Visit note: supplier of bench equipment to teaching and molecular-biology labs

They want a mini centrifuge for personal use: a small unit that spins droplets off tube walls and pellets cells in short runs. Expected volume is 20,000 a year.

What it must do
- Take eight standard 1.5 ml tubes (barrel 10.8 mm, collar 13 mm, 38 mm below the collar), each up to 3 g filled. Users load opposite pairs, which may differ by 0.2 g.
- Give at least 2,000 g at the tube tips.
- Start when the lid is shut. Cut the power before the lid's front edge has risen 8 mm, then slow the rotor, not leave it to coast.
- Let users see that the rotor has stopped before they open it.
- Open with one finger, at a push of 5 to 15 N, so that a brush of the sleeve doesn't do it. The lid opens at least 75 degrees and stays there.
- Let the rotor come off for washing without tools, at a pull of 30 N at most.
- Keep a 3 ml spill out of the drive and electrics, and a loose tube inside the unit.

Where it lives
- Crowded benches: at most 185 x 185 mm, and 135 mm high when shut. At most 0.7 kg, since it is carried about.
- Rooms up to 35 C, 40 short spins a day for five years.
- It stays put while running, at no more than 55 dB(A) at 1 m.

What it must fit
- Their stock plug-in supply: 24 V, 5.5 x 2.1 mm plug. It trips above 1 A.

Who makes it
- A plastics moulder with a small metal shop. Tools may have slides but no collapsing cores. Assembly is by hand, with no gluing or plastic welding.

The designer's answer:

**What the spin demands**

1. *Speed.* A tube tip can sit about 44 mm from the axis in a body this small. There, 2,000 g needs √(2000 × 9.81 / 0.044) = 668 rad/s, or 6,380 rpm. I aim for 7,000 rpm (733 rad/s), which gives 2,400 g.

2. *Load on a seat.* The motor chosen below runs at 9,000 rpm without load, so the rotor must survive that. A 3 g tube has its centre of mass about 30 mm out: 0.003 × 942² × 0.030 = 80 N.

3. *Unbalance.* A 0.2 g difference at 30 mm gives 0.0002 × 733² × 0.030 = 3.2 N, turning 117 times a second, in a unit that weighs 5 N.

**Eight tubes in a small circle**

4. *Fixed angle, not swing-out.* Swinging tubes lie flat in the spin. From the same seat radius of 22 mm their tips reach 60 mm, and the body grows from 156 to about 188 mm wide, over the limit. Fixed at 33 degrees, the tips stay at 44 mm.

5. *A ring carries the tubes.* Hung by the collar alone, a tube puts 80 × cos 33° = 67 N about 15 mm below a wall 2.5 mm thick. The hole's edges would see some 400 N. An unbroken ring under the skirt therefore bears each tube 15 to 17 mm below its collar. The rotor is acetal, which is tough and also springy enough for its snap fingers.

**Driving it, and getting it off**

6. *Direct drive.* A 24 V brushed motor of the 385 size turns the rotor directly. Air drag, estimated at 9 mN m, pulls it down to about 7,000 rpm at 0.45 A, or 11 W. There is no speed control, but 2,000 g survives about half as much drag again.

7. *Taper, pin and snap.* The aluminium hub is pressed on the 2.3 mm shaft, 0.025 mm tight. Its taper centres the rotor and a 1.5 mm cross pin drives it. Six notches with flared mouths find the pin at any angle. Six fingers stay bent by 0.3 mm on the hub's groove and draw the rotor down. A nut would need a tool or a second hand.

**Keeping it quiet and in place**

8. *Soft mounts.* A rigidly mounted motor would put the full 3.2 N into the body. Instead, a steel bracket hangs motor and rotor on three silicone spools, each 2 N/mm across. With 0.15 kg on them: √(6000 / 0.15) / 2π = 32 Hz, far below 117 Hz. Tilting modes are estimated at up to 67 Hz and isolate less. The hub has 1.5 mm of room to sway. Four suction feet hold the unit.

9. *A post under the motor.* Pushing the rotor on takes an estimated 20 N, which sinks the spools by 0.8 mm or more and could fold them. The motor lands on a post of the base after 1 mm. The rotor's sleeve clears the cover by 2 mm, against an estimated 1.8 mm of sinking once the post and floor give too.

**Spills and air**

10. *Two barriers.* A conical cover stands over the motor, with a raised lip round the hub. Inside its foot the bowl has a ring 1.5 mm high, which holds back about 9 ml. Cooling air goes from slots in the base to slots in the back, outside the tube chamber.

**A lid that starts, stops and stays**

11. *Lid.* Clear polycarbonate, tinted blue and 2 mm thick, shows the rotor. A loose 3 g tube at 28 m/s carries 1.2 J, which calls for a tough plastic, not acrylic. The dome clears all spinning parts by 11 mm.

12. *Catch.* A tongue in the ABS housing, 24.4 mm wide and up to 0.95 mm thick, carries a rib that hooks the lid. Besides the lock, its only extra piece will be the spring that the release push calls for. A fin on the base stops its foot after 2 mm: 1.5 × 2300 × 0.95 × 2 / 16.5² = 24 MPa, somewhat less because the rim gives too. A 1.2 mm tongue would double the push but raise the stress by a quarter, beyond the 25 MPa or so that ABS bears for many cycles.

13. *Hinge.* A torsion spring lifts the released lid with about 93 N mm against the lid's 62, and balances it half open. Past about 70 degrees the lid's own weight holds it against a ridge.

14. *Interlock.* The lid pushes down a plunger beside the catch, which works a sealed changeover microswitch through a small spring. That spring takes up the stroke left once the switch is home. With the lid up, the resting contact puts a resistor across the motor, which then brakes.

15. *Supply.* The board limits the starting current to 0.9 A, and cuts out on overload. Its circuit, with the braking resistor, isn't drawn here.

**Making, at 20,000 a year**

- Housing, base, motor cover (ABS) and lid (polycarbonate): injection moulded. Housing and lid need slides for the catch and pin holes, and the housing also for its rear openings.
- Rotor: injection moulded in a straight pull, through six equal gates on the sleeve's foot, so that it fills evenly and runs true. The two halves of the tool meet in the slanted holes.
- Plunger: acetal, injection moulded, parted along its middle.
- Spools: compression moulded and stripped off a core pin, which asks for a thin, even wall.
- Bracket: galvanised strip, 1.52 mm, in a progressive die.
- Hub: turned, with bore and taper in one grip so that they run true, then anodised.
- Hinge pins: headed from stainless wire and knurled. Springs: coiled.
- Board: FR4, etched, with its parts placed and soldered, then lacquered except in the socket and the plunger's hole, on the switch's lever and on the pads for the leads.
- Bought: motor, switches, socket, screws, washers, drive pin, feet.

**Assembly**

1. Screw the motor cover to the housing from below.
2. Place lid spring and lid; press in the hinge pins.
3. Build the drive: motor, bracket, spools, hub, drive pin. Hang it on the housing's posts with washers and screws.
4. Fit the plunger, its two springs and the rocker switch.
5. Screw in the board; solder the leads, with slack to the motor, and lacquer their joints on the board.
6. Screw on the base and snap in the feet.
7. Snap on the rotor. Test speed, interlock and braking.

**Check against the brief**

- Eight tubes: met. Holes are 11.1 mm; tips clear the bowl by 4.6 mm.
- 2,000 g: 2,400 g by calculation. To be tested with a tachometer, as the drag is an estimate.
- Tube load: the ring is estimated at 35 MPa under 80 N, against acetal's yield of about 65. Weld lines cross it, so an overspeed test is needed.
- Start on shutting: not shown. The latched lid presses the plunger 4 mm and the lever switches after 2.1 mm, so the small spring may give 1.9 mm at most; its force has to be worked out against the switch's.
- Power off within 8 mm: met, at about 4 mm by estimate. Braking time: to be tested.
- Rotor visible: to be tested in a dim room, as the lid is tinted and the rotor dark.
- Release at 5 to 15 N: missed in part. Estimates give 5 to 6 N for a straight push, 3.4 to 4 N at 45 degrees and 2 N for the bare tongue. To keep the tongue's stress down, a separate spring behind its foot must add the missing push. Its force has to be worked out, and the lid will shut more stiffly.
- Lid opening: met, just under 90 degrees.
- Rotor pull: 16 to 22 N estimated; to be tested.
- Spill: met in the bowl, which holds about 9 ml. Open at the hub: the rotor's dish drains towards it, where only the taper's fit keeps liquid from the motor, and with the rotor off the 1.5 mm gap round it is uncovered. The hub needs a shield over that gap. To be tested for liquid thrown at the lid, which can run down outside the collar to the plunger's hole and the catch's slots. The lid switch is therefore a sealed type and the board is lacquered, at some cost. Loose tube: to be tested.
- Size: met, 156 x 168 x 121 mm. Mass: met, about 0.5 kg.
- Five years of 250 working days, or 50,000 openings: to be tested. The tongue is the doubtful piece, at 24 MPa against about 25; if it cracks, it must be made longer. The motor's brushes face as many starts and brakings, and its supplier must state their life.
- 35 C: to be tested. Frequent warm starts bring the overload timer close to tripping, so its setting has to be worked out with the circuit.
- Noise, and staying put with 0.2 g unbalance: to be tested.
- Supply: the socket is made for its 5.5 x 2.1 mm plug. Current: met when running, at 0.45 A. Starting is limited to 0.9 A, only a tenth under the trip, so it is to be tested over the spread of parts and temperature.
- No collapsing cores, glue or plastic welds: met.

Two limits remain. Nothing locks the lid while the rotor turns; it is only braked. A lock must hold the lid until the rotor has stopped, even if the power fails; its current has to fit within the supply's 1 A. A stop button must then end each run and brake the rotor, since lifting the lid no longer can; the rocker stays on, so that shutting the lid still starts the next run. And nothing senses a badly loaded rotor. A lone 3 g tube, 15 times the allowed difference, must be run as a test; if the unit walks or the drive strikes the cover, the board needs a vibration cut-out.

The model that follows still lacks the lock with its stop button, the tongue's spring, the hub's shield and the board's circuit. All four hold up its release, as does the run with a lone tube.

design.py (build123d, millimetres) builds the pieces and their assembly, and ends with product, the parts list, where each made piece names the folder of its shop programs. Its other words: bodies: what moves as one, the first standing still; joins: how the copies of a body hold; joints: a tree, each at 0 in the pose drawn; after: joints that move first; flexible: thin and springy; stops: copies that meet at the end of a range; followers: pushed along until they touch; springs: their two ends; cables: drawn only; order: each copy with the way it comes from, and how far; show: about six seconds of the product at work; prop: only held or worked on; limbs: a latch, tab or flap that bends as part of its piece; yearly: how many are made in a year; spec: the ratings, loads, sizes and flows of such a product. Part 1 of 2:

FILE: design.py
"""Mini centrifuge: eight 1.5 ml tubes at 7000 rpm, fed by a 24 V plug-in supply."""
import math
from functools import cache

from build123d import *


# Housing and base; heights are measured from the bench
WALL, DRAFT, CORE_DRAFT = 2.5, 1, 0.6
BODY_R, WAIST_R, SHOULDER_R, BASE_INSET = 78, 76.7, 73.6, 0.6
BASE_Z, SEAM_Z, WAIST_Z, SHOULDER_Z, BOWL_Z, RIM_Z = 2.5, 10, 30, 50, 56, 60
COLLAR_R, RIM_R, BOWL_R, FLOOR_R = 70, 67.3, 56.5, 52
BACK, TAIL_ANGLE, CORNER_R = 84, 20, 8  # flat back
SHELF_Y, SHELF_T, STOP_W, STOP_H = 89.5, 3.8, 2, 0.7  # carries the hinge and the lid's stop
BOSS_D, PILOT_D, CLEAR_D = 6, 2.3, 3.2  # for 2.9 thread-forming screws
FRONT_POST, POST_Z, POST_R = -46, 45, 5.5
POSTS = [(x, y) for x in (-55, 55) for y in (-25, 25)] + [(0, FRONT_POST)]
FEET, FOOT_D, FOOT_NECK = [(-40, -34), (40, -34), (-38, 62), (38, 62)], 20, 5  # suction feet
VENTS, VENT_PITCH, VENT = [(22, 0), (0, 48)], 5, (30, 2)  # air enters through the base
OUTLET_X, OUTLET_Z, OUTLET = -10, 34, (18, 2)  # and leaves through the back

# Latch
WINDOW_W, WINDOW_Z, SLOT_W, SLOT_Z = 26.6, 41, 1.1, 57.5
TONGUE_Y, TONGUE_Z, CROWN_R = -69.2, 42.3, 185
TONGUE_T, ROOT_Y, ROOT_Z, ROOT_R = 0.95, -61, 58.8, 4.5  # the rim is thinned to ROOT_Z and bends with the tongue
RELEASE, TONGUE_TRAVEL, SILL_Y, SILL_SLOPE = 5.3, 2, -72, 8
LEDGE_Y, LEDGE_Z = -78.5, 45.2
RIB_W, RIB_R, RIB_H = 14, 71.1, 1.5
TAB_W, TAB_END_W, TAB_H, CATCH_W, BAR_H = 33.4, 23.4, 4.7, 17, 1.5
HANG = 1  # the latched lid hangs so far above the shoulder, which lets the rib snap over its bar
RIB_Z = SHOULDER_Z + HANG + BAR_H - TAB_H

# Lid; heights are measured from its rim
DOME_R, LID_WALL, LEAN, OPEN = 70, 2, 15, 47.5
PAD_W, PAD_H, PAD_Z, PAD_RISE, SCOOP_R, SCOOP_Z = 34, 38, 3, 1.2, 26, 10.5
WEB_H, WEB_ANGLE, NOTCH_X, NOTCH_Y, EAR_X, EAR_T, EAR_Y = 10, 18, 41.3, 78.5, 49.2, 3.3, 70
HINGE_Y, HINGE_H, HEEL, RIB_Y, LID_GAP, FULL_OPEN = 83, 4, 3.5, 54, 0.2, 90
LUG_X, LUG_T, LUG_R, LUG_HOLE, EAR_HOLE = 45.3, 7, 4, 2.95, 3.2
PIN_D, PIN_L, PIN_HEAD_D, PIN_HEAD_H = 3, 29, 5.2, 1.2
WIRE_D, COIL_R, COIL_PITCH, COILS, LEG, COIL_X, PRELOAD = 1.1, 2.7, 1.2, 9, 14, 25, 18  # balances the lid at OPEN

# Motor cover, motor, bracket and dampers
COVER_R, COVER_FOOT_R, COVER_TOP_R, COVER_Z, COVER_WALL = 30, 28, 22, 71.5, 2
COVER_SCREW_R, DAM_R, LIP_H, SWAY = 20.5, 26, 1.5, 1.5  # SWAY is the room that the drive has to move in
CAN_D, CAN_L, END_CAP_L, SHAFT_D, SHAFT_L, TAG_Y, TAG_L = 27.7, 37.8, 5.5, 2.3, 12, 9.1, 5  # standard 385 motor
MOTOR_Z, MOTOR_BOSS_D, MOTOR_SCREWS, MOTOR_CLEAR_D = 64.3, 10, [(-8, 0), (8, 0)], 2.8  # M2.5
SHEET, BEND_R, ARM_W, ARM_R, CROTCH_R, ARMS = 1.52, 1.5, 15, 15, 10, (90, 210, 330)
MOUNT_R, EYE_D, WASHER_D, WASHER_T = 25.5, 10, 9, 0.8
DAMPER_L, DAMPER_D, DAMPER_WALL, DAMPER_LIP, SQUEEZE = 14, 12.4, 0.8, 1.1, 0.3
REAR_BOSS_L, REST_GAP = 2.5, 1  # pushing the rotor on sinks the drive by REST_GAP, on to a post of the base
REST_Z = MOTOR_Z - CAN_L - REAR_BOSS_L - REST_GAP
MOUNT_Z = BOWL_Z - WALL - DAMPER_L / 2 + SQUEEZE
WASHER_Z = MOUNT_Z - DAMPER_L / 2 + SQUEEZE

# Hub; heights are measured from its foot
HUB_Z, HUB_L, HUB_R, HUB_BORE = 70.5, 23, 5, 2.275  # the motor asks for a bore 0.02 to 0.04 under its shaft
BORE_L, BORE_LEAD, PILOT_DRILL, PILOT_L, DRILL_POINT = 5.8, 0.15, 2.1, 6.3, 118
TAPER_FROM, TAPER_TO, STEM_R = 5, 12, 3.5
GROOVE_R, GROOVE_FROM, GROOVE_TO, FLANK, KNOB_R, KNOB_LEAD = 2.75, 18, 19.8, 30, 2.6, 1.6
DRIVE_PIN_D, DRIVE_PIN_L, DRIVE_PIN_Z = 1.5, 12, 8.4

# Rotor and tubes
SKIRT_R, SKIRT_Z, BEAD_R, BEAD_Z, ROTOR_Z, ROTOR_WALL = 46.5, 81.5, 32.5, 95, 98, 2.2
PLACES, TILT, PHASE, PLACE_R, PLACE_Z = 8, 33, 11, 22, 93
HOLE_D, TUBE_D, TUBE_COLLAR_D = 11.1, 10.8, 13  # standard 1.5 ml tube
TUBE_L, TUBE_BARREL, TUBE_TIP_R, TUBE_WALL, CAP_H = 38, 19, 2.4, 0.6, 2.4
CRADLE_R, SKIRT_SLOPE, SLEEVE_R, SLEEVE_Z, NOTCH_R, NOTCH_W, NOTCH_LEAD = 35.8, 39.5, 7.6, 75, 6.3, 1.7, 40
FINGERS, FINGER_T, FINGER_GAP, BARB, GRIP = 6, 1.1, 1.1, 0.65, 0.3  # seated, the fingers stay bent by GRIP
BARB_Z = HUB_Z + GROOVE_TO + (STEM_R - BARB + GRIP - GROOVE_R) / math.tan(math.radians(FLANK))

# Interlock
PLUNGER_ANGLE, NOSE_R, NOSE_D, STROKE, FIN_T = -119, 70.6, 3, 5, 2
GUIDE_R, GUIDE_D, SPRING_Z, OVERTRAVEL = 60.5, 2.5, 42, 0.1
SPRING_D, SPRING_WIRE, SPRING_FREE = 5, 0.4, 17
PEG, PEG_L, TAPPET_T = (3.5, -6.5), 2.8, 1.8
TAPPET_D, TAPPET_WIRE, TAPPET_FITTED, TAPPET_FREE = 3.6, 0.35, 6, 6.3  # the spring that presses the switch

# Board and what is wired to it
BOARD_X, BOARD_Y, BOARD_W, BOARD_L, BOARD_Z, BOARD_T = -32.5, 10, 24, 142, 28.5, 1.6
BOARD_SCREWS, BOARD_CORNER = [(-28, -42), (-40, 60)], 6
GUIDE_HOLE, LEAD_HOLE, SWITCH_HOLE = 2.8, 1.1, 1.5
MOTOR_PADS, ROCKER_PADS = [(-24, -3), (-24, 3)], [(-24, 50), (-24, 45)]
SOCKET_Y, SOCKET_AXIS, SOCKET_TAGS, PLUG_HOLE = 67.5, 6.5, [(0, 0, 0), (0, 6, 0), (-4.7, 3, 90)], 12.5  # 5.5 x 2.1 plug
SWITCH_X, SWITCH_Y, SWITCH_PINS, SWITCH_BELOW = -36.8, -47.3, (-8, 0.8, 8), 2.9
LEVER_PIVOT, LEVER_L, LEVER_LIFT, LEVER_SWING, LEVER_TOP = (-8.6, 7.6), 16, 12.5, 10.5, 11.21  # it switches at 9.14 and bottoms at 8.31
ROCKER_X, ROCKER_Z, ROCKER_CUT, ROCKER_TABS = 18, 30, (19.4, 13), (0, 7)  # cut-out of a 21 x 15 rocker

UP, DOWN = (Align.CENTER, Align.CENTER, Align.MIN), (Align.CENTER, Align.CENTER, Align.MAX)


def sin(angle):
    return math.sin(math.radians(angle))


def cos(angle):
    return math.cos(math.radians(angle))


def tan(angle):
    return math.tan(math.radians(angle))


def polar(r, angle):
    return r * cos(angle), r * sin(angle)


MOUNTS = [polar(MOUNT_R, angle) for angle in ARMS]
BASE_POSTS = [(x, y, POST_Z) for x, y in POSTS] + [(0, 0, REST_Z)]
COVER_SCREWS = [polar(COVER_SCREW_R, angle + 180) for angle in ARMS]
GUIDE = polar(GUIDE_R, PLUNGER_ANGLE)
SWITCH_PADS = [(SWITCH_X, SWITCH_Y - x) for x in SWITCH_PINS]  # common, working and resting contact
TAPPET_Z = BOARD_Z + SWITCH_BELOW + LEVER_TOP + TAPPET_FITTED - SPRING_Z
EAR_OUT, HEEL_Y = EAR_X + EAR_T, HINGE_Y + HEEL
HINGE_Z, PIN_X = SHOULDER_Z + LID_GAP + HINGE_H, EAR_OUT + 0.2
WRAP = 360 * COILS + 180 - OPEN
COIL_L = COIL_PITCH * WRAP / 360
TUBE_PLACES = [Rot(0, 0, PHASE + k * 360 / PLACES) * Pos(PLACE_R, 0, PLACE_Z) * Rot(0, -TILT, 0) for k in range(PLACES)]


def profile(*corners, on=Plane.XZ):
    """A closed outline; a third number rounds that corner."""
    with BuildSketch(on) as outline:
        Polygon(*[corner[:2] for corner in corners], align=None)
        for x, y, radius in (corner for corner in corners if len(corner) == 3):
            fillet(outline.vertices().sort_by_distance((x, y, 0))[0], radius)
    return outline.sketch


def plan(r, z, back):
    """The body seen from above: round in front, with tangents to a flat back."""
    x, y = polar(r, TAIL_ANGLE)
    end = x - (back - y) * tan(TAIL_ANGLE)
    with BuildSketch(Plane.XY.offset(z)) as outline:
        with BuildLine():
            ThreePointArc((-x, y), (0, -r), (x, y))
            Polyline((x, y), (end, back), (-end, back), (-x, y))
        make_face()
        fillet(outline.vertices().group_by(Axis.Y)[-1], CORNER_R)
    return outline.sketch


def tab(grow, z, inner_r, outer_r):
    """The lid's catch tab, hanging from z; grown, it is the notch that takes it."""
    top, end = TAB_W / 2 + grow, TAB_END_W / 2 + grow
    with BuildPart() as part:
        extrude(profile((-top, z), (-end, z - TAB_H), (end, z - TAB_H), (top, z)), BODY_R, dir=(0, -1, 0))
        ring = profile((inner_r, z), (inner_r + 0.1, z - TAB_H - 1), (outer_r, z - TAB_H - 1), (outer_r, z))
        revolve(ring, Axis.Z, mode=Mode.INTERSECT)
    return part.part


def leg_seat(x, axis_z, side, deep):
    """A grooved pad for a leg of the lid spring, above (1) or below (-1) the hinge's axis."""
    with BuildPart() as seat:
        floor = Plane((x, HINGE_Y - LEG + 3, axis_z + side * (COIL_R + WIRE_D / 2)), (1, 0, 0), (0, 0, -side))
        with BuildSketch(floor.offset(-1.5)):
            Rectangle(WIRE_D + 3.1, 5)
        extrude(amount=deep + 1.5, taper=CORE_DRAFT)
        with BuildSketch(floor):
            Rectangle(WIRE_D + 0.3, 6)
        extrude(amount=deep, taper=-CORE_DRAFT, mode=Mode.SUBTRACT)
    return seat.part


def sill_z(y):
    """The sill falls outward, so that the ledge can dip until the latch is free."""
    return WINDOW_Z + (y - SILL_Y) * tan(SILL_SLOPE)


def tongue_y(z):
    """The middle of the tongue's face, which leans with the collar."""
    return TONGUE_Y + (z - SHOULDER_Z) * (COLLAR_R - RIM_R) / (RIM_Z - SHOULDER_Z)


@cache
def housing_room():
    """The hollow under the housing, before its bosses."""
    deck, rim, floor = SHOULDER_Z - WALL, RIM_Z - WALL, BOWL_Z - WALL
    with BuildPart() as room:
        rows = (BODY_R, SEAM_Z, 2), (WAIST_R, WAIST_Z, 2.25), (SHOULDER_R, SHOULDER_Z, 2.5)
        loft([plan(r - WALL, z, BACK - panel) for r, z, panel in rows])
        split(bisect_by=Plane.XY.offset(deck), keep=Keep.BOTTOM)
        add(tab(4, deck, COLLAR_R - 2, BODY_R), mode=Mode.SUBTRACT)  # floor of the notch
        revolve(profile((0, deck - 1), (COLLAR_R - 2.1, deck - 1), (COLLAR_R - 2.1, deck), (RIM_R - 2, rim, 0.5),
                        (BOWL_R + 1, rim, 1), (FLOOR_R + 1, floor, 3), (0, floor)), Axis.Z)
    return room.part


def plunger_way():
    """The hole in the shoulder and the slit in the collar that guide the plunger."""
    high = SHOULDER_Z + STROKE + 0.8 - WINDOW_Z
    with BuildPart() as way:
        with Locations(Rot(0, 0, PLUNGER_ANGLE) * Pos(NOSE_R, 0, WINDOW_Z)):
            Cylinder(NOSE_D / 2 + 0.2, high, align=UP)
        with BuildSketch(Plane.XY.offset(WINDOW_Z)):
            with Locations(Rot(0, 0, PLUNGER_ANGLE) * Pos(NOSE_R - 3, 0)):
                Rectangle(6, FIN_T + 0.7)
        extrude(amount=high, taper=CORE_DRAFT)
    return way.part


def latch_window():
    """What is cut from wall, collar and rim to make room for the tongue and its root."""
    top, rim = RIM_Z + 1, RIM_Z - WALL - 0.5
    with BuildPart() as window:
        extrude(profile((-BODY_R, sill_z(-BODY_R)), (ROOT_Y, sill_z(ROOT_Y)), (ROOT_Y, rim), (-BOWL_R - 1, rim), (-BOWL_R - 2, ROOT_Z, 0.8),
                        (ROOT_Y, ROOT_Z), (ROOT_Y, top), (-BODY_R, top), on=Plane.YZ), WINDOW_W / 2, both=True)
    return window.part


def back_openings():
    """The rocker's cut-out, the hole for the supply's plug and the air outlet."""
    with BuildPart() as openings:
        with BuildSketch(Plane.XZ.offset(-BACK - 1)):
            with Locations((ROCKER_X, ROCKER_Z)):
                Rectangle(*ROCKER_CUT)
            with Locations((BOARD_X, BOARD_Z + SOCKET_AXIS)):
                Circle(PLUG_HOLE / 2)
            with Locations((OUTLET_X, OUTLET_Z)), GridLocations(VENT_PITCH, 0, 5, 1):
                SlotOverall(*OUTLET, rotation=90)
        extrude(amount=WALL + 1.2)
    return openings.part


def latch():
    half, middle = WINDOW_W / 2 - SLOT_W, TONGUE_Y + TONGUE_T / 2
    face, crown = [(TONGUE_Y - 0.2, TONGUE_Z), (TONGUE_Y, SHOULDER_Z)], Axis((0, TONGUE_Y + CROWN_R, 0), (0, 0, 1))
    with BuildPart() as tongue:
        # The crowned face thins the tongue toward the slots
        front = profile(*face, (tongue_y(RIM_Z), RIM_Z, 1.5), (ROOT_Y, RIM_Z), (ROOT_Y, TONGUE_Z), on=Plane.YZ)
        revolve(front.rotate(crown, -10), crown, 20)
        # Its back is flat and sweeps into the rim, so that the slots end in a thick root that hardly bends
        extrude(profile(*[(y + TONGUE_T, z) for y, z in face], (tongue_y(ROOT_Z) + TONGUE_T, ROOT_Z, ROOT_R), (ROOT_Y, ROOT_Z), (ROOT_Y, RIM_Z),
                        (-BODY_R, RIM_Z), (-BODY_R, TONGUE_Z), on=Plane.YZ), WINDOW_W / 2, both=True, mode=Mode.INTERSECT)
        with BuildSketch(Plane.XZ):
            with Locations((0, (WINDOW_Z + SLOT_Z) / 2)), GridLocations(WINDOW_W - SLOT_W, 0, 2, 1):
                SlotCenterToCenter(SLOT_Z - WINDOW_Z, SLOT_W, rotation=90)
        extrude(amount=BODY_R, mode=Mode.SUBTRACT)
    with BuildPart() as part:
        # Finger ledge
        extrude(profile((-half, middle), (0.3 - half, LEDGE_Y, 5), (half - 0.3, LEDGE_Y, 5), (half, middle), on=Plane.XY.offset(TONGUE_Z)),
                LEDGE_Z - TONGUE_Z, dir=(0, 0, 1))
        extrude(profile((middle, TONGUE_Z), (LEDGE_Y, TONGUE_Z + 0.2, 0.6), (LEDGE_Y, LEDGE_Z - 1, 0.8), (middle, LEDGE_Z), on=Plane.YZ),
                half, both=True, mode=Mode.INTERSECT)
        add(tongue.part)
        # Catch rib: a ramp on top, and a level underside, so that a pull on the lid draws it further in
        root = -TONGUE_Y - 0.1
        rib = profile((root, RIB_Z), (RIB_R, RIB_Z), (RIB_R, RIB_Z + 0.4), (RIB_R - 1, RIB_Z + RIB_H, 0.5), (root, RIB_Z + RIB_H + 0.1))
        with BuildPart():
            revolve(rib.rotate(Axis.Z, -100), Axis.Z, 20)
            with BuildSketch():
                RectangleRounded(RIB_W, 2 * RIB_R + 0.2, 2)
            extrude(amount=RIM_Z, mode=Mode.INTERSECT)
        # Rib and ledge are blended into the face, which bends
        ledge_root, rib_root = part.faces().sort_by_distance((0, TONGUE_Y, RIB_Z - 1))[0].inner_wires().sort_by(Axis.Z)
        fillet([ledge_root.edges().sort_by(Axis.Z)[-1], *rib_root.edges()], 0.4)
    return part.part


def shelf_z(y):
    """The hinge shelf thickens toward the wall."""
    return SHOULDER_Z - SHELF_T - (SHELF_Y - y) * tan(2 * DRAFT)


def shelf():
    front, ridge, top = EAR_Y - 2, SHELF_Y - STOP_W, SHOULDER_Z + STOP_H
    with BuildPart() as part:
        extrude(profile((front, shelf_z(front)), (SHELF_Y, shelf_z(SHELF_Y)), (SHELF_Y - 0.1, top), (ridge, top), (ridge, SHOULDER_Z), (front, SHOULDER_Z),
                        on=Plane.YZ), PIN_X, both=True)
        with BuildSketch(Plane.XY.offset(shelf_z(front))):
            Rectangle(2 * PIN_X, 3 * SHELF_Y)
        extrude(amount=2 * SHELF_T, taper=DRAFT, mode=Mode.INTERSECT)
    return part.part


@cache
def make_housing():
    with BuildPart() as housing:
        loft([plan(BODY_R, SEAM_Z, BACK), plan(WAIST_R, WAIST_Z, BACK), plan(SHOULDER_R, SHOULDER_Z, BACK)])
        fillet(housing.faces().sort_by(Axis.Z)[-1].edges(), 0.8)
        # Collar, rim and bowl
        revolve(profile((0, SHOULDER_Z), (COLLAR_R, SHOULDER_Z), (RIM_R, RIM_Z, 1.5), (BOWL_R, RIM_Z, 1.5), (FLOOR_R, BOWL_Z, 2),
                        (DAM_R - 0.2, BOWL_Z), (DAM_R - 0.4, BOWL_Z + 1.5), (DAM_R - 1.7, BOWL_Z + 1.5), (DAM_R - 1.9, BOWL_Z), (0, BOWL_Z)), Axis.Z)
        # Hinge shelf, the ridge that stops the lid's heel, and the lugs
        add(shelf())
        with BuildSketch(Plane.XY.offset(SHOULDER_Z)):
            with Locations((-LUG_X, HINGE_Y), (LUG_X, HINGE_Y)):
                Rectangle(LUG_T, 2 * LUG_R)
        extrude(amount=HINGE_H + LUG_R, taper=DRAFT)
        fillet(housing.edges(Select.LAST).filter_by(Axis.X).group_by(Axis.Z)[-1], LUG_R - 0.3)
        with Locations(Location((0, HINGE_Y, HINGE_Z), (0, 90, 0))):
            Cylinder(LUG_HOLE / 2, 2 * EAR_X, mode=Mode.SUBTRACT)
        add(leg_seat(COIL_X, HINGE_Z, -1, 1.5))
        add(housing_room(), mode=Mode.SUBTRACT)
        # Latch and plunger
        add(tab(0.6, SHOULDER_Z, COLLAR_R, BODY_R), mode=Mode.SUBTRACT)
        add(latch_window(), mode=Mode.SUBTRACT)
        add(latch())
        add(plunger_way(), mode=Mode.SUBTRACT)
        # Bosses for base, board and dampers
        for (x, y), z in [(at, POST_Z) for at in POSTS] + [(at, BOARD_Z) for at in BOARD_SCREWS] + [(at, WASHER_Z) for at in MOUNTS]:
            r = math.hypot(x, y)
            top = (SHOULDER_Z if r > COLLAR_R else RIM_Z if r > BOWL_R else BOWL_Z) - WALL
            with Locations((x, y, z)):
                Cone(BOSS_D / 2, BOSS_D / 2 + (top + 2 - z) * tan(CORE_DRAFT), top + 2 - z, align=UP)
                Cone(PILOT_D / 2, PILOT_D / 2 - (top - z) * tan(CORE_DRAFT), top - z, align=UP, mode=Mode.SUBTRACT)
        # Openings for motor, bracket, cover screws, rocker, plug and air
        with BuildSketch(Plane.XY.offset(BOWL_Z)):
            Circle(CAN_D / 2 + 2 * SWAY)
            with PolarLocations(ARM_R, len(ARMS), ARMS[0]):
                RectangleRounded(2 * (SHEET + BEND_R + SWAY), ARM_W + 3 * SWAY, 2)
            with Locations(*COVER_SCREWS):
                Circle(CLEAR_D / 2)
        extrude(amount=-WALL, mode=Mode.SUBTRACT)
        add(back_openings(), mode=Mode.SUBTRACT)
    return housing.part


def base_plan(inset, z):
    return plan(BODY_R - inset, z, BACK - inset)


@cache
def make_base():
    floor, lip = BASE_Z + WALL, SEAM_Z + 3
    with BuildPart() as base:
        loft([base_plan(4, BASE_Z), base_plan(BASE_INSET, SEAM_Z - 1.5), base_plan(BASE_INSET, SEAM_Z)], ruled=True)
        fillet(base.faces().sort_by(Axis.Z)[0].edges(), 5)
        loft([base_plan(WALL + 0.2, SEAM_Z), base_plan(WALL + 0.4, lip)])  # locating lip
        with BuildPart(mode=Mode.SUBTRACT) as hollow:
            loft([base_plan(5.2, floor), base_plan(4, lip)])
            fillet(hollow.faces().sort_by(Axis.Z)[0].edges(), 3)
        # Fin on the front post, which stops the pressed tongue
        stop = TONGUE_Y - 0.2 + TONGUE_T + TONGUE_TRAVEL - (TONGUE_Z - floor) * tan(CORE_DRAFT)
        extrude(profile((-1.1, stop), (1.1, stop), (1.1, FRONT_POST), (-1.1, FRONT_POST), on=Plane.XY.offset(floor)), POST_Z - floor - 0.2, taper=CORE_DRAFT)
        # Hollow posts for the screws and under the motor, whose shaft the hole clears; holes for the feet and vents
        for x, y, top in BASE_POSTS:
            with Locations((x, y, BASE_Z)):
                Cone(POST_R + 0.6, POST_R, top - BASE_Z, align=UP)
                Cone(POST_R - 1.4, POST_R - 2, top - WALL - BASE_Z, align=UP, mode=Mode.SUBTRACT)
                Cylinder(CLEAR_D / 2, top, align=UP, mode=Mode.SUBTRACT)
        with BuildSketch(Plane.XY.offset(BASE_Z)):
            with Locations(*FEET):
                Circle(FOOT_NECK / 2)
            with Locations(*VENTS), GridLocations(VENT_PITCH, 0, 5, 1):
                SlotOverall(*VENT, rotation=90)
        extrude(amount=WALL, mode=Mode.SUBTRACT)
    return base.part

def dome(inset):
    """A sphere on its tangent cone, so far inside the lid's outer face."""
    r = DOME_R - inset
    with BuildPart() as part:
        with BuildSketch(Plane.XZ):
            with BuildLine():
                Polyline((0, r), (0, 0), (r / cos(LEAN), 0), polar(r, LEAN))
                CenterArc((0, 0), r, LEAN, 90 - LEAN)
            make_face()
        revolve(axis=Axis.Z)
    return part.part

def web(inset):
    """The hinge web; its flanks lean like the dome and run out of it."""
    def section(z):
        x, y = polar((DOME_R - inset - 0.1) / cos(LEAN) - z * tan(LEAN), WEB_ANGLE)
        back = HEEL_Y + inset
        end = x - (back - y) * tan(WEB_ANGLE)
        return profile((-x, y), (x, y), (end, back), (-end, back), on=Plane.XY.offset(z))
    with BuildPart() as part:
        loft([section(0), section(WEB_H - inset)])
    return part.part


def ears():
    """Two ears at each notch hold the pin on both sides of its lug; the inner one runs on to the dome as a rib."""
    with BuildPart() as part:
        for x, front, lean in (EAR_X, EAR_Y, 0.1), (NOTCH_X - EAR_T, RIB_Y, -0.1):
            with BuildPart():
                extrude(profile((x, 0), (x + EAR_T, 0), (x + EAR_T - lean, WEB_H), (x + lean, WEB_H)), HEEL_Y, dir=(0, 1, 0))
                extrude(profile((front, 0), (HEEL_Y - 0.1, 0, HEEL), (HEEL_Y, WEB_H), (front + 1, WEB_H), on=Plane.YZ), EAR_OUT, dir=(1, 0, 0), mode=Mode.INTERSECT)
        with Locations(Location((0, HINGE_Y, HINGE_H), (0, 90, 0))):
            Cylinder(EAR_HOLE / 2, EAR_OUT, align=UP, mode=Mode.SUBTRACT)
        mirror(about=Plane.YZ)
    return part.part


def catch_window():
    """The window in the lid's tab; the bar below it hooks under the rib."""
    bar, inside, outside = BAR_H - TAB_H, 1 - COLLAR_R, -SHOULDER_R - 1
    with BuildPart() as window:
        extrude(profile((inside, bar), (outside, bar - 0.1), (outside, -0.2), (inside, -0.3), on=Plane.YZ), CATCH_W / 2, both=True)
    return window.part


@cache
def make_lid():
    inner_r, pad_r = (DOME_R - LID_WALL) / cos(LEAN), (DOME_R + PAD_RISE) / cos(LEAN)
    with BuildPart() as lid:
        # Hinge web with a notch at each side
        add(web(0))
        with Locations((-EAR_OUT, NOTCH_Y, 0), (NOTCH_X, NOTCH_Y, 0)):
            Box(EAR_OUT - NOTCH_X, HEEL_Y, WEB_H, align=Align.MIN, mode=Mode.SUBTRACT)
        with BuildPart(mode=Mode.SUBTRACT):  # hollow, outside the rim's wall
            add(web(LID_WALL))
            Cone(DOME_R / cos(LEAN) + 0.1, DOME_R / cos(LEAN) + 0.3, WEB_H, align=UP, mode=Mode.SUBTRACT)
        # Ears, and a deep seat that keeps the spring's leg when the lid stands upright
        add(ears())
        add(leg_seat(COIL_X + COIL_L, HINGE_H, 1, 6.5))
        add(dome(0))
        # Thumb pad with its hollow
        with BuildPart():
            with BuildSketch(Plane.XZ):
                with Locations((0, PAD_Z)):
                    Ellipse(PAD_W / 2, PAD_H / 2)
            extrude(amount=BODY_R)
            add(dome(-PAD_RISE), mode=Mode.INTERSECT)
        y, z = polar(SCOOP_R - PAD_RISE - 0.2, LEAN)
        with Locations(Location((0, SCOOP_Z * tan(LEAN) - pad_r - y, SCOOP_Z + z), (0, 90, 0))):
            Cylinder(SCOOP_R, PAD_W, mode=Mode.SUBTRACT)
        add(dome(LID_WALL), mode=Mode.SUBTRACT)
        # Catch tab: the rib enters its window, over a bar with a lead-in
        add(tab(0, 0, inner_r, pad_r))
        add(catch_window(), mode=Mode.SUBTRACT)
        lead = 2 * math.degrees(math.asin(CATCH_W / 2 / inner_r))
        ramp = profile((inner_r - 0.3, BAR_H - TAB_H - 0.3), (inner_r - 0.3, -TAB_H - 0.2), (inner_r + 1.4, -TAB_H - 0.2))
        revolve(ramp.rotate(Axis.Z, -90 - lead / 2), Axis.Z, lead, mode=Mode.SUBTRACT)
    return lid.part


@cache
def make_motor_cover():
    high, ceiling, hole = COVER_Z - BOWL_Z, COVER_Z - BOWL_Z - COVER_WALL, HUB_R + SWAY
    with BuildPart() as cover:
        revolve(profile((hole, ceiling), (COVER_TOP_R - 1.3, ceiling, 0.8), (DAM_R - 0.1, COVER_WALL), (DAM_R, 0),  # hollow
                        (COVER_R, 0), (COVER_R - 0.1, COVER_WALL, 0.8), (COVER_FOOT_R, COVER_WALL, 1), (COVER_TOP_R, high, 1),
                        (hole + 2, high), (hole + 0.6, high + LIP_H), (hole + 0.1, high + LIP_H)), Axis.Z)  # a lip under the rotor's sleeve sheds drips
        # Three bosses
        with BuildPart():
            with Locations(*COVER_SCREWS):
                Cone(BOSS_D / 2, BOSS_D / 2 + 0.2, high, align=UP)
            Cone(COVER_FOOT_R, COVER_TOP_R - 0.5, ceiling + 0.5, align=UP, mode=Mode.INTERSECT)
        with Locations(*COVER_SCREWS):
            Cone(PILOT_D / 2, PILOT_D / 2 - ceiling * tan(CORE_DRAFT), ceiling - 1, align=UP, mode=Mode.SUBTRACT)
    return cover.part


@cache
def make_motor_bracket():  # stands on the motor's face, and hangs by three arms on the dampers
    foot, wide, end = MOUNT_Z - SHEET / 2 - MOTOR_Z, BEND_R + SHEET, MOUNT_R + ARM_W / 2
    with BuildPart() as arm:
        extrude(profile((0, 0), (ARM_R, 0, BEND_R), (ARM_R, foot, wide), (end, foot), (end, foot + SHEET),
                        (ARM_R + SHEET, foot + SHEET, BEND_R), (ARM_R + SHEET, SHEET, wide), (0, SHEET)), ARM_W / 2, both=True)
        fillet(arm.edges().filter_by(Axis.Z).group_by(Axis.X)[-1], ARM_W / 2 - 0.1)
        with Locations((MOUNT_R, 0, foot)):
            Hole(EYE_D / 2)
    with BuildPart() as bracket:
        with PolarLocations(0, len(ARMS), ARMS[0]):
            add(arm.part)
        fillet(bracket.edges().filter_by(Axis.Z).sort_by_distance((0, 0, 0))[:len(ARMS)], CROTCH_R)
        Hole(MOTOR_BOSS_D / 2 + 0.05)
        with Locations(*MOTOR_SCREWS):
            Hole(MOTOR_CLEAR_D / 2)
    return bracket.part


def dish_z(r):
    """The dish stands square to the tubes."""
    return PLACE_Z + (r - PLACE_R) * tan(TILT)


def skirt_z(r):
    """The underside of the rotor's skirt."""
    return SKIRT_Z + 1 + (SKIRT_R - 2.4 - r) * tan(SKIRT_SLOPE)


def hub_outline():
    """Radius and height of the hub, from its foot up: taper, stem, groove and the knob with its lead-in."""
    flank = (STEM_R - GROOVE_R) / tan(FLANK)
    return [(HUB_R, 0), (HUB_R, TAPER_FROM), (STEM_R, TAPER_TO), (STEM_R, GROOVE_FROM), (GROOVE_R, GROOVE_FROM + flank), (GROOVE_R, GROOVE_TO),
            (STEM_R, GROOVE_TO + flank), (STEM_R, HUB_L - KNOB_LEAD), (KNOB_R, HUB_L)]


@cache
def make_hub():
    bore, pilot = HUB_BORE / 2, PILOT_DRILL / 2
    with BuildPart() as hub:
        revolve(profile(*hub_outline(), (0, HUB_L), (0, PILOT_L + pilot / tan(DRILL_POINT / 2)), (pilot, PILOT_L), (pilot, BORE_L),
                        (bore, BORE_L), (bore, BORE_LEAD), (bore + BORE_LEAD, 0)), Axis.Z)
        with Locations(Location((0, 0, DRIVE_PIN_Z), (0, 90, 0))):
            Hole(DRIVE_PIN_D / 2)
    return hub.part


def drive_notches():
    """Notches for the hub's cross pin. Their mouths flare until they meet, so the pin finds one at any angle."""
    half, top, throat = NOTCH_W / 2, HUB_Z + DRIVE_PIN_Z + DRIVE_PIN_D, HUB_Z + DRIVE_PIN_Z - 0.5
    mouth = half + (throat - SLEEVE_Z) * tan(NOTCH_LEAD)
    notch = profile((-mouth, SLEEVE_Z), (mouth, SLEEVE_Z), (half, throat), (half, top, 0.5), (-half, top, 0.5), (-half, throat), on=Plane.YZ)
    with BuildPart() as notches:
        with PolarLocations(0, FINGERS // 2, angular_range=180):
            add(extrude(notch, SLEEVE_R, both=True, mode=Mode.PRIVATE))
        with Locations((0, 0, SLEEVE_Z)):
            Cone(NOTCH_R + 0.1, NOTCH_R, top - SLEEVE_Z, align=UP, mode=Mode.INTERSECT)
    return notches.part


@cache
def make_rotor():
    thick, lip_r = ROTOR_WALL / cos(TILT) + 0.3, PLACE_R + (ROTOR_Z - PLACE_Z) / tan(TILT)
    bore, barb_r, neck, tip = STEM_R + 0.1, STEM_R - BARB, HUB_Z + TAPER_TO, BARB_Z + 1.3
    finger, seat = bore + FINGER_T, neck - (bore + 0.1 - STEM_R) * (TAPER_TO - TAPER_FROM) / (HUB_R - STEM_R)
    with BuildPart() as rotor:
        revolve(profile(
            (HUB_R, SLEEVE_Z), (SLEEVE_R, SLEEVE_Z), (SLEEVE_R + 0.1, dish_z(SLEEVE_R + 0.1) - thick, 1),  # sleeve
            (lip_r - 1, dish_z(lip_r - 1) - thick, 1), (BEAD_R - 1.2, skirt_z(BEAD_R - 1.2)),
            # The cradle ring runs unbroken round the tubes, and bears them near their centres of mass
            (CRADLE_R - 1.2, skirt_z(CRADLE_R - 1.2), 1), (CRADLE_R - 1, SKIRT_Z + 0.2), (CRADLE_R + 1, SKIRT_Z + 0.2), (CRADLE_R + 1.2, skirt_z(CRADLE_R + 1.2), 0.6),
            (SKIRT_R - 2.4, SKIRT_Z + 1), (SKIRT_R - 2.3, SKIRT_Z), (SKIRT_R - 0.2, SKIRT_Z, 1), (SKIRT_R - 0.2, SKIRT_Z + 2, 1.2),
            (BEAD_R, BEAD_Z), (BEAD_R - 0.4, ROTOR_Z, 1.4), (lip_r, ROTOR_Z, 1), (finger + 0.2, dish_z(finger + 0.2), 0.5),
            # Barbed fingers press on the groove's flank, and draw the taper seat onto the hub
            (finger, tip), (bore, tip), (barb_r, BARB_Z), (barb_r, BARB_Z - 0.4), (bore, BARB_Z - 1.8), (bore + 0.1, seat), (HUB_R, HUB_Z + TAPER_FROM)), Axis.Z)
        add(drive_notches(), mode=Mode.SUBTRACT)
        with BuildSketch(Plane.XY.offset(neck + 0.5)):
            with PolarLocations(bore + 0.3, FINGERS):
                Rectangle(3, FINGER_GAP)
        extrude(amount=tip - neck, taper=-DRAFT, mode=Mode.SUBTRACT)
        # Tube holes with flat seats for the collars
        with Locations(*TUBE_PLACES):
            Cylinder(HOLE_D / 2, TUBE_BARREL, align=DOWN, mode=Mode.SUBTRACT)
            Cone(TUBE_COLLAR_D / 2 + 0.2, TUBE_COLLAR_D / 2 + 1, 1, align=UP, mode=Mode.SUBTRACT)
    return rotor.part


@cache
def make_plunger():
    """Stands on its stem's axis, with the spring's seat at z = 0 and the nose toward +x."""
    nose, top = NOSE_R - GUIDE_R, SHOULDER_Z + STROKE - SPRING_Z
    (x, y), peg = PEG, TAPPET_D / 2 - TAPPET_WIRE
    with BuildPart() as plunger:
        with Locations((nose, 0, top)):
            Cylinder(NOSE_D / 2, STROKE + WALL + 1, align=DOWN)
        fillet(plunger.edges().sort_by(Axis.Z)[-1], 0.6)
        # Fin, and an arm whose peg carries the tappet spring
        extrude(profile((0, TAPPET_Z + 0.1), (nose, TAPPET_Z + 0.1), (nose, top - 0.6), (0, top - 0.6)), FIN_T / 2, both=True)
        for reach, wide, high, low in (0, TAPPET_D + 0.2, TAPPET_T + 0.2, 0.1), (TAPPET_D / 2 - y, TAPPET_D, TAPPET_T, 0):
            with BuildSketch(Plane.XZ.offset(reach)), Locations((x, TAPPET_Z + low)):
                Rectangle(wide, high, align=(Align.CENTER, Align.MIN))
        loft()
        with Locations((x, y, TAPPET_Z + 0.1)):
            Cone(peg - 0.3, peg + 0.03, PEG_L + 0.1, align=DOWN)
        # Stem: its top stops under the rim, and its shoulder on the board
        end, shoulder, head = (z - SPRING_Z for z in (BOARD_Z - BOARD_T - 2, BOARD_Z + STROKE + OVERTRAVEL, RIM_Z - WALL))
        guide, arbor, seat, r = GUIDE_D / 2, SPRING_D / 2 - SPRING_WIRE - 0.3, SPRING_D / 2 + 0.3, NOSE_D / 2
        revolve(profile((0, end), (guide - 0.4, end), (guide, end + 1), (guide, shoulder), (arbor, shoulder), (arbor, 0),
                        (seat, 0), (seat, 1.5), (r, 1.5), (r, head), (0, head)), Axis.Z)
    return plunger.part


@cache
def make_damper():  # 30 Shore A; its two hollow necks give 8 N/mm along and 2 N/mm across
    end, lip, eye, bore = DAMPER_L / 2, SHEET / 2 + DAMPER_LIP, EYE_D / 2, BOSS_D / 2 - 0.1
    with BuildPart() as damper:
        revolve(profile((eye, 0), (eye, SHEET / 2), (DAMPER_D / 2, SHEET / 2), (DAMPER_D / 2 - 0.3, lip), (eye, lip), (bore + DAMPER_WALL, end - 1), (bore + DAMPER_WALL, end),
                        (bore, end), (bore, end - 1), (eye - DAMPER_WALL, lip), (eye - DAMPER_WALL, 0)), Axis.Z)
        mirror(about=Plane.XY)
    return damper.part


def pin_outline():
    r = PIN_D / 2
    return [(0, -PIN_L), (r - 0.3, -PIN_L), (r, 0.6 - PIN_L), (r, -0.2), (r + 0.2, 0), (PIN_HEAD_D / 2, 0),
            (PIN_HEAD_D / 2, PIN_HEAD_H - 0.4), (PIN_HEAD_D / 2 - 0.4, PIN_HEAD_H), (0, PIN_HEAD_H)]


def make_hinge_pin():  # knurled where it sits in the lug
    with BuildPart() as pin:
        revolve(profile(*pin_outline()), Axis.Z)
    return pin.part


def make_lid_spring():
    with BuildPart() as spring:
        with BuildLine():
            turns = Helix(COIL_PITCH, COIL_L, COIL_R)
        with BuildSketch(Plane.XZ):
            with Locations((COIL_R, 0)):
                Circle(WIRE_D / 2)
        sweep(path=turns, is_frenet=True)
        with Locations(Pos(COIL_R, 0) * Rot(90, 0, 0), Rot(0, 0, WRAP) * Pos(COIL_R, 0, COIL_L) * Rot(-90, 0, 0)):
            Cylinder(WIRE_D / 2, LEG, align=UP)
    return spring.part


def coil(outer, wire, length):
    with BuildPart() as spring:
        Cylinder(outer / 2, length, align=UP)
        Hole(outer / 2 - wire)
    return spring.part


def make_plunger_spring():
    return coil(SPRING_D, SPRING_WIRE, SPRING_Z - BOARD_Z)


def make_tappet_spring():
    return coil(TAPPET_D, TAPPET_WIRE, TAPPET_FITTED)


def make_board():
    with BuildPart() as board:
        with BuildSketch():
            RectangleRounded(BOARD_W, BOARD_L, BOARD_CORNER)
            holes = [(at, CLEAR_D) for at in BOARD_SCREWS] + [(GUIDE, GUIDE_HOLE)] + [(at, LEAD_HOLE) for at in MOTOR_PADS + ROCKER_PADS]
            for (x, y), d in holes + [(at, SWITCH_HOLE) for at in SWITCH_PADS]:
                with Locations((x - BOARD_X, y - BOARD_Y)):
                    Circle(d / 2, mode=Mode.SUBTRACT)
            for x, y, turn in SOCKET_TAGS:
                with Locations((x, SOCKET_Y + y - BOARD_Y)):
                    SlotOverall(3, 1, rotation=turn, mode=Mode.SUBTRACT)
        extrude(amount=BOARD_T)
    return board.part


# Bought parts

def tube_body(inset, top):
    r, tip = TUBE_D / 2 - inset, TUBE_TIP_R - inset
    with BuildPart() as body:
        revolve(profile((0, top), (r, top), (r, -TUBE_BARREL), (tip - 0.2, inset - TUBE_L, tip - 0.2), (0, inset - TUBE_L)), Axis.Z)
    return body.part


def make_tube():
    r = TUBE_COLLAR_D / 2
    with BuildPart() as tube:
        Cylinder(r, 1, align=UP)
        add(tube_body(0, 0))
        add(tube_body(TUBE_WALL, 1), mode=Mode.SUBTRACT)
        revolve(profile((0, 1.1), (r, 1.1), (r, CAP_H, 0.4), (r - 2.4, CAP_H), (r - 2.8, CAP_H - 0.7), (0, CAP_H - 0.7)), Axis.Z)  # cap
        with Locations((r + 0.5, 0, CAP_H)):
            Box(3, 4.4, CAP_H - 0.6, align=DOWN)  # the cap's hinge
        with Locations((-r, 0, CAP_H)):
            Box(3, 4, 0.8, align=DOWN)  # its thumb lip
    return tube.part


def make_sample():
    return tube_body(TUBE_WALL, -6)


def make_motor():
    with BuildPart() as motor:
        r, boss = CAN_D / 2, MOTOR_BOSS_D / 2
        revolve(profile((0, -3), (SHAFT_D / 2 + 0.02, -3), (SHAFT_D / 2 + 0.02, 2), (boss, 2), (boss, 0), (r, 0, 0.9), (r, END_CAP_L - CAN_L),
                        (r - 0.5, END_CAP_L - CAN_L), (r - 0.5, -CAN_L), (5, -CAN_L), (5, -CAN_L - REAR_BOSS_L), (0, -CAN_L - REAR_BOSS_L)), Axis.Z)
        with Locations((0, -TAG_Y, -CAN_L), (0, TAG_Y, -CAN_L)):
            Box(2.8, 0.4, TAG_L, align=DOWN)
        with Locations(*MOTOR_SCREWS):
            Cylinder(2.5 / 2, 3, align=DOWN, mode=Mode.SUBTRACT)
    return motor.part


def make_motor_shaft():
    with BuildPart() as shaft:
        with Locations((0, 0, SHAFT_L)):
            Cylinder(SHAFT_D / 2, SHAFT_L + 2.9, align=DOWN)
        chamfer(shaft.edges().sort_by(Axis.Z)[-1], 0.2)
    return shaft.part


def make_lid_switch():  # 20 x 10 microswitch
    with BuildPart() as case:
        with Locations((0, 5.1 - SWITCH_BELOW)):
            Box(19.8, 10.2, 6.4)
        with GridLocations(9.5, 0, 2, 1):
            Cylinder(2.35 / 2, 6.4, mode=Mode.SUBTRACT)
        with Locations(LEVER_PIVOT):
            Cylinder(0.65, 3.8, mode=Mode.SUBTRACT)
    return case.part


def make_lid_switch_lever():
    with BuildPart() as lever:
        with Locations(Location(LEVER_PIVOT, LEVER_LIFT)):
            Cylinder(0.6, 3.6)
            Box(LEVER_L, 0.3, 3.6, align=(Align.MIN, Align.CENTER, Align.CENTER))
    return lever.part


def make_lid_switch_pins():
    with BuildPart() as pins:
        with Locations(*[(x, -SWITCH_BELOW) for x in SWITCH_PINS]):
            Box(0.5, 3.5, 1.2, align=(Align.CENTER, Align.MAX, Align.CENTER))
    return pins.part


def make_power_switch():
    with BuildPart() as frame:
        Box(21, 15, 2, align=UP)
        Box(18.9, 12.7, 12.5, align=DOWN)
        extrude(profile((9.4, -0.8), (10.15, -2.9), (9.4, -8), (-9.4, -8), (-10.15, -2.9), (-9.4, -0.8)), 2.9, both=True)  # snap wedges
        with Locations((0, 0, -4.6)):
            Box(16.9, 11.3, 7, align=UP, mode=Mode.SUBTRACT)
        with Locations(Location((0, 0, 1), (90, 0, 0))):
            Cylinder(0.65, 12.2, mode=Mode.SUBTRACT)
        with Locations(*[(x, 0, -12.5) for x in ROCKER_TABS]):
            Box(0.8, 4.8, 7.5, align=DOWN)
    return frame.part


def make_power_rocker():
    with BuildPart() as rocker:
        with Locations(Rot(90, 0, 0)):
            Cylinder(8.3, 11)
        extrude(profile((0, 1.3), (9, 2.9), (9, -2), (-9, -2), (-9, 2.9)), 6, both=True, mode=Mode.INTERSECT)
        Cylinder(0.6, 12.1, rotation=(90, 0, 0))
    return rocker.part


def make_socket():
    with BuildPart() as body:
        with Locations((0, 13.7, 0)):
            Box(9, 14.5, 11, align=(Align.CENTER, Align.MAX, Align.MIN))
        with Locations(Location((0, 13.7, SOCKET_AXIS), (90, 0, 0))):
            Cylinder(3.2, 9.5, align=UP, mode=Mode.SUBTRACT)
        add(make_socket_contacts(), mode=Mode.SUBTRACT)
    return body.part


def make_socket_contacts():
    with BuildPart() as metal:
        with Locations(Location((0, 0, SOCKET_AXIS), (90, 0, 0))):
            Cylinder(1, 12.7, align=DOWN)
        with Locations(*[Location((x, y), turn) for x, y, turn in SOCKET_TAGS]):
            Box(2.7, 0.4, 6)
    return metal.part


def pan_screw(d, length, head_d, head_h, tip_d, tip_l):
    with BuildPart() as screw:
        revolve(profile((0, -length), (tip_d / 2, -length), (d / 2, tip_l - length), (d / 2, 0), (head_d / 2, 0), (head_d / 2, head_h, 1), (0, head_h)), Axis.Z)
        with Locations((0, 0, head_h)), PolarLocations(0, 2, angular_range=180):
            Box(3, 0.7, 1.3, align=DOWN, mode=Mode.SUBTRACT)
    return screw.part


def make_screw():
    return pan_screw(2.9, 9.5, 5.5, 2.4, 0.6, 2.3)


def make_motor_screw():
    return pan_screw(2.5, 4, 5, 2.1, 1.9, 0.3)


def make_washer():
    with BuildPart() as washer:
        Cylinder(WASHER_D / 2, WASHER_T, align=UP)
        Hole(CLEAR_D / 2)
    return washer.part

def make_drive_pin():
    with BuildPart() as pin:
        Cylinder(DRIVE_PIN_D / 2, DRIVE_PIN_L)
        chamfer(pin.edges().filter_by(GeomType.CIRCLE), 0.15)
        Hole(DRIVE_PIN_D / 2 - 0.3)
        Box(0.2, DRIVE_PIN_D, DRIVE_PIN_L, align=(Align.CENTER, Align.MIN, Align.CENTER), mode=Mode.SUBTRACT)
    return pin.part

def make_foot():  # pressed flat on the bench, with its head through the base
    r, neck, floor = FOOT_D / 2, FOOT_NECK / 2, BASE_Z + WALL
    with BuildPart() as foot:
        revolve(profile((0, 0.5), (r - 2, 0), (r, 0), (r, 0.5), (neck + 2.5, BASE_Z), (neck, BASE_Z), (neck, floor),
                        (neck + 0.8, floor), (neck + 0.8, floor + 0.8), (neck - 0.7, floor + 2.5), (0, floor + 2.5)), Axis.Z)
    return foot.part


LID_AT = Pos(0, HINGE_Y, HINGE_Z) * Rot(-OPEN, 0, 0) * Pos(0, -HINGE_Y, -HINGE_H)
COIL_AT = Plane((COIL_X, HINGE_Y, HINGE_Z), (0, 0, -1), (1, 0, 0)).location
PLUNGER_AT = Pos(*GUIDE, SPRING_Z) * Rot(0, 0, PLUNGER_ANGLE)
TAPPET_AT = PLUNGER_AT * Pos(*PEG, TAPPET_Z - TAPPET_FITTED)
SWITCH_AT = Plane((SWITCH_X, SWITCH_Y, BOARD_Z + SWITCH_BELOW), (0, -1, 0), (-1, 0, 0)).location
ROCKER_AT = Plane((ROCKER_X, BACK, ROCKER_Z), (-1, 0, 0), (0, 1, 0)).location
FLIP = Rot(180, 0, 0)

if __name__ == "__main__":
    screw, foot, tube, sample, pin = make_screw(), make_foot(), make_tube(), make_sample(), make_hinge_pin()
    assembly = Compound(children=[
        Pos() * make_housing(),  # Housing-1
        Pos() * make_base(),  # Base-1
        LID_AT * make_lid(),  # Lid-1
        Pos(0, 0, BOWL_Z) * make_motor_cover(),  # Motor cover-1
        Pos() * make_rotor(),  # Rotor-1
        Pos(0, 0, HUB_Z) * make_hub(),  # Hub-1
        Pos(0, 0, HUB_Z + DRIVE_PIN_Z) * Rot(0, 90, 0) * make_drive_pin(),  # Drive pin-1
        *[place * tube for place in TUBE_PLACES],  # Tube
        *[place * sample for place in TUBE_PLACES],  # Sample
        Pos(0, 0, MOTOR_Z) * make_motor(),  # Motor-1
        Pos(0, 0, MOTOR_Z) * make_motor_shaft(),  # Motor shaft-1
        Pos(0, 0, MOTOR_Z) * make_motor_bracket(),  # Motor bracket-1
        *[Pos(x, y, MOTOR_Z + SHEET) * make_motor_screw() for x, y in MOTOR_SCREWS],  # Motor screw
        *[Pos(x, y, MOUNT_Z) * make_damper() for x, y in MOUNTS],  # Damper
        *[Pos(x, y, WASHER_Z) * FLIP * make_washer() for x, y in MOUNTS],  # Washer
        *[Pos(side * PIN_X, HINGE_Y, HINGE_Z) * Rot(0, side * 90, 0) * pin for side in (-1, 1)],  # Hinge pin
        COIL_AT * make_lid_spring(),  # Lid spring-1
        PLUNGER_AT * make_plunger(),  # Plunger-1
        TAPPET_AT * make_tappet_spring(),  # Tappet spring-1
        Pos(*GUIDE, BOARD_Z) * make_plunger_spring(),  # Plunger spring-1
        Pos(BOARD_X, BOARD_Y, BOARD_Z - BOARD_T) * make_board(),  # Board-1
        SWITCH_AT * make_lid_switch(),  # Lid switch-1
        SWITCH_AT * make_lid_switch_lever(),  # Lid switch lever-1
        SWITCH_AT * make_lid_switch_pins(),  # Lid switch pins-1
        Pos(BOARD_X, SOCKET_Y, BOARD_Z) * make_socket(),  # Socket-1
        Pos(BOARD_X, SOCKET_Y, BOARD_Z) * make_socket_contacts(),  # Socket contacts-1
        ROCKER_AT * make_power_switch(),  # Power switch-1
        ROCKER_AT * Pos(0, 0, 1) * Rot(0, -10, 0) * make_power_rocker(),  # Power rocker-1
        *[Pos(x, y, BOWL_Z - WALL) * FLIP * screw for x, y in COVER_SCREWS],  # Screw
        *[Pos(x, y, WASHER_Z - WASHER_T) * FLIP * screw for x, y in MOUNTS],  # Screw
        *[Pos(x, y, BOARD_Z - BOARD_T) * FLIP * screw for x, y in BOARD_SCREWS],  # Screw
        *[Pos(x, y, POST_Z - WALL) * FLIP * screw for x, y in POSTS],  # Screw
        *[Pos(x, y) * foot for x, y in FEET],  # Foot
    ])


def copies(name, first, last):
    return [f"{name}-{k}" for k in range(first, last + 1)]


def point(place, *xyz):
    return list((place * Pos(*xyz)).position)


def lead(finish, *stations):
    return {"d": 1.4, "finish": finish, "through": [["frame", list(at), list(way)] for at, way in stations]}


# Air drag, estimated at 9 mN m, slows the motor to about 7000 rpm at 0.45 A: 2400 g at the tubes' tips
# The 24 V, 1 A plug-in supply is a loose accessory
MOTOR = "small brushed DC motor 385, 24 V, 9000 rpm, drawing 11 W"
SWITCH = "sealed changeover lever microswitch for boards, IP67, 20 mm case, 5 A"
ROCKER = "snap-in on-off rocker switch, 21 x 15 rim, 6 A"
SOCKET = "board-mounted DC jack for a 5.5 x 2.1 plug, 24 V 2.5 A"
TUBE = "capped microcentrifuge tube 1.5 ml, filled with a sample"
TUBES, SAMPLES, DAMPERS = copies("Tube", 1, PLACES), copies("Sample", 1, PLACES), copies("Damper", 1, 3)
BELOW, ABOVE = [0, 0, -1], [0, 0, 1]
LEAD_Z = 12  # the motor's leads hang in a loop, so that it can sway
# The lid's angles with its front edge on the shoulder and on the latch
HOME, LATCHED = (math.degrees((gap - LID_GAP) / (HINGE_Y + RIB_R)) - OPEN for gap in (0, HANG))

product = {
    "name": "Mini centrifuge",
    "yearly": 20000,
    "pieces": {
        "Housing": {"folder": "housing", "material": "ABS", "finish": "white plastic"},
        "Base": {"folder": "base", "material": "ABS", "finish": "black plastic"},
        "Lid": {"folder": "lid", "material": "PC", "finish": "#2c4c78 clear plastic"},
        "Motor cover": {"folder": "motor_cover", "material": "ABS", "finish": "black plastic"},
        "Rotor": {"folder": "rotor", "material": "acetal (POM)", "finish": "#2b2e36 plastic"},
        "Plunger": {"folder": "plunger", "material": "acetal (POM)", "finish": "white plastic"},
        "Damper": {"folder": "damper", "material": "silicone", "finish": "black rubber"},
        "Motor bracket": {"folder": "motor_bracket", "material": "galvanised steel DX51D", "finish": "zinc steel"},
        "Hub": {"folder": "hub", "material": "aluminium 6061-T6", "finish": "#1c1c1e anodised"},
        "Hinge pin": {"folder": "hinge_pin", "material": "stainless steel 304", "finish": "stainless steel"},
        "Lid spring": {"folder": "lid_spring", "material": "stainless spring steel 301", "finish": "stainless steel", "flexible": True},
        "Plunger spring": {"folder": "plunger_spring", "material": "stainless steel 304", "finish": "stainless steel"},
        "Tappet spring": {"folder": "tappet_spring", "material": "stainless steel 304", "finish": "stainless steel"},
        "Board": {"folder": "board", "material": "FR4", "finish": "green plastic"},
        "Tube": {"bought": TUBE, "material": "PP", "finish": "clear", "grams": 1, "prop": True},
        "Sample": {"bought": TUBE, "material": "water", "finish": "#d09a50 plastic", "grams": 1.4, "prop": True},
        "Motor": {"bought": MOTOR, "material": "steel", "finish": "zinc steel", "grams": 75,
                  "threads": [{"male": False, "d": 2.5, "pitch": 0.45, "from": [x, y, 0], "to": [x, y, -3]} for x, y in MOTOR_SCREWS]},
        "Motor shaft": {"bought": MOTOR, "material": "steel", "finish": "steel", "grams": 0.5},
        "Lid switch": {"bought": SWITCH, "material": "pbt", "finish": "black plastic", "grams": 1.3},
        "Lid switch lever": {"bought": SWITCH, "material": "stainless steel 301", "finish": "stainless steel", "grams": 0.15},
        "Lid switch pins": {"bought": SWITCH, "material": "brass", "finish": "silver-plated", "grams": 0.07},
        "Power switch": {"bought": ROCKER, "material": "pa66", "finish": "black plastic", "grams": 2.8},
        "Power rocker": {"bought": ROCKER, "material": "pa66", "finish": "black plastic", "grams": 0.9},
        "Socket": {"bought": SOCKET, "material": "pbt", "finish": "black plastic", "grams": 1.2},
        "Socket contacts": {"bought": SOCKET, "material": "brass, nickel-plated", "finish": "nickel", "grams": 0.4},
        "Screw": {"bought": "TAPPING 2.9x9.5"},
        "Motor screw": {"bought": "ISO7045 M2.5x4"},
        "Washer": {"bought": "large or penny washer ISO7093 M3, 9 x 0.8, zinc steel", "material": "mild steel", "finish": "zinc steel", "grams": 0.35},
        "Drive pin": {"bought": "slotted spring pin ISO 8752 1.5 x 12, stainless", "material": "stainless spring steel", "finish": "stainless steel", "grams": 0.1},
        "Foot": {"bought": "rubber suction foot 20 mm with a mushroom head for a 5 mm hole, 10 N", "material": "rubber", "finish": "black rubber", "grams": 0.7},
    },
    "bodies": {"frame": ["Housing-1"], "lid": ["Lid-1"], "rotor": ["Motor shaft-1", "Hub-1", "Drive pin-1", "Rotor-1", *TUBES, *SAMPLES],
               "plunger": ["Plunger-1", "Tappet spring-1"], "lever": ["Lid switch lever-1"], "rocker": ["Power rocker-1"]},
    "joins": [["Hub-1", "Motor shaft-1", "press"], ["Drive pin-1", "Hub-1", "press"], ["Rotor-1", "Hub-1", "snap"], ["Power switch-1", "Housing-1", "snap"],
              *[[name, "Motor bracket-1", "snap"] for name in DAMPERS], *[[name, "Housing-1", "press"] for name in DAMPERS],
              ["Lid switch pins-1", "Board-1", "solder"], ["Socket contacts-1", "Board-1", "solder"],
              *[[name, "Housing-1", "press"] for name in copies("Hinge pin", 1, 2)],
              *[[name, "Base-1", "snap"] for name in copies("Foot", 1, 4)],
              *[[name, "Rotor-1", "rests"] for name in TUBES]],
    "joints": [
        {"name": "lid", "type": "hinge", "on": "frame", "moves": "lid", "at": [0, HINGE_Y, HINGE_Z], "axis": [-1, 0, 0],
         "range": [HOME, FULL_OPEN - OPEN], "after": {"latch": RELEASE}},
        {"name": "spin", "type": "hinge", "on": "frame", "moves": "rotor", "at": [0, 0, MOTOR_Z], "axis": ABOVE},
        {"name": "plunger", "type": "slide", "on": "frame", "moves": "plunger", "at": [*GUIDE, SPRING_Z], "axis": BELOW, "range": [0, STROKE + OVERTRAVEL]},
        {"name": "lever", "type": "hinge", "on": "frame", "moves": "lever", "at": point(SWITCH_AT, *LEVER_PIVOT, 0), "axis": [1, 0, 0], "range": [0, LEVER_SWING]},
        {"name": "power", "type": "hinge", "on": "frame", "moves": "rocker", "at": point(ROCKER_AT, 0, 0, 1), "axis": ABOVE, "range": [0, 20]},
    ],
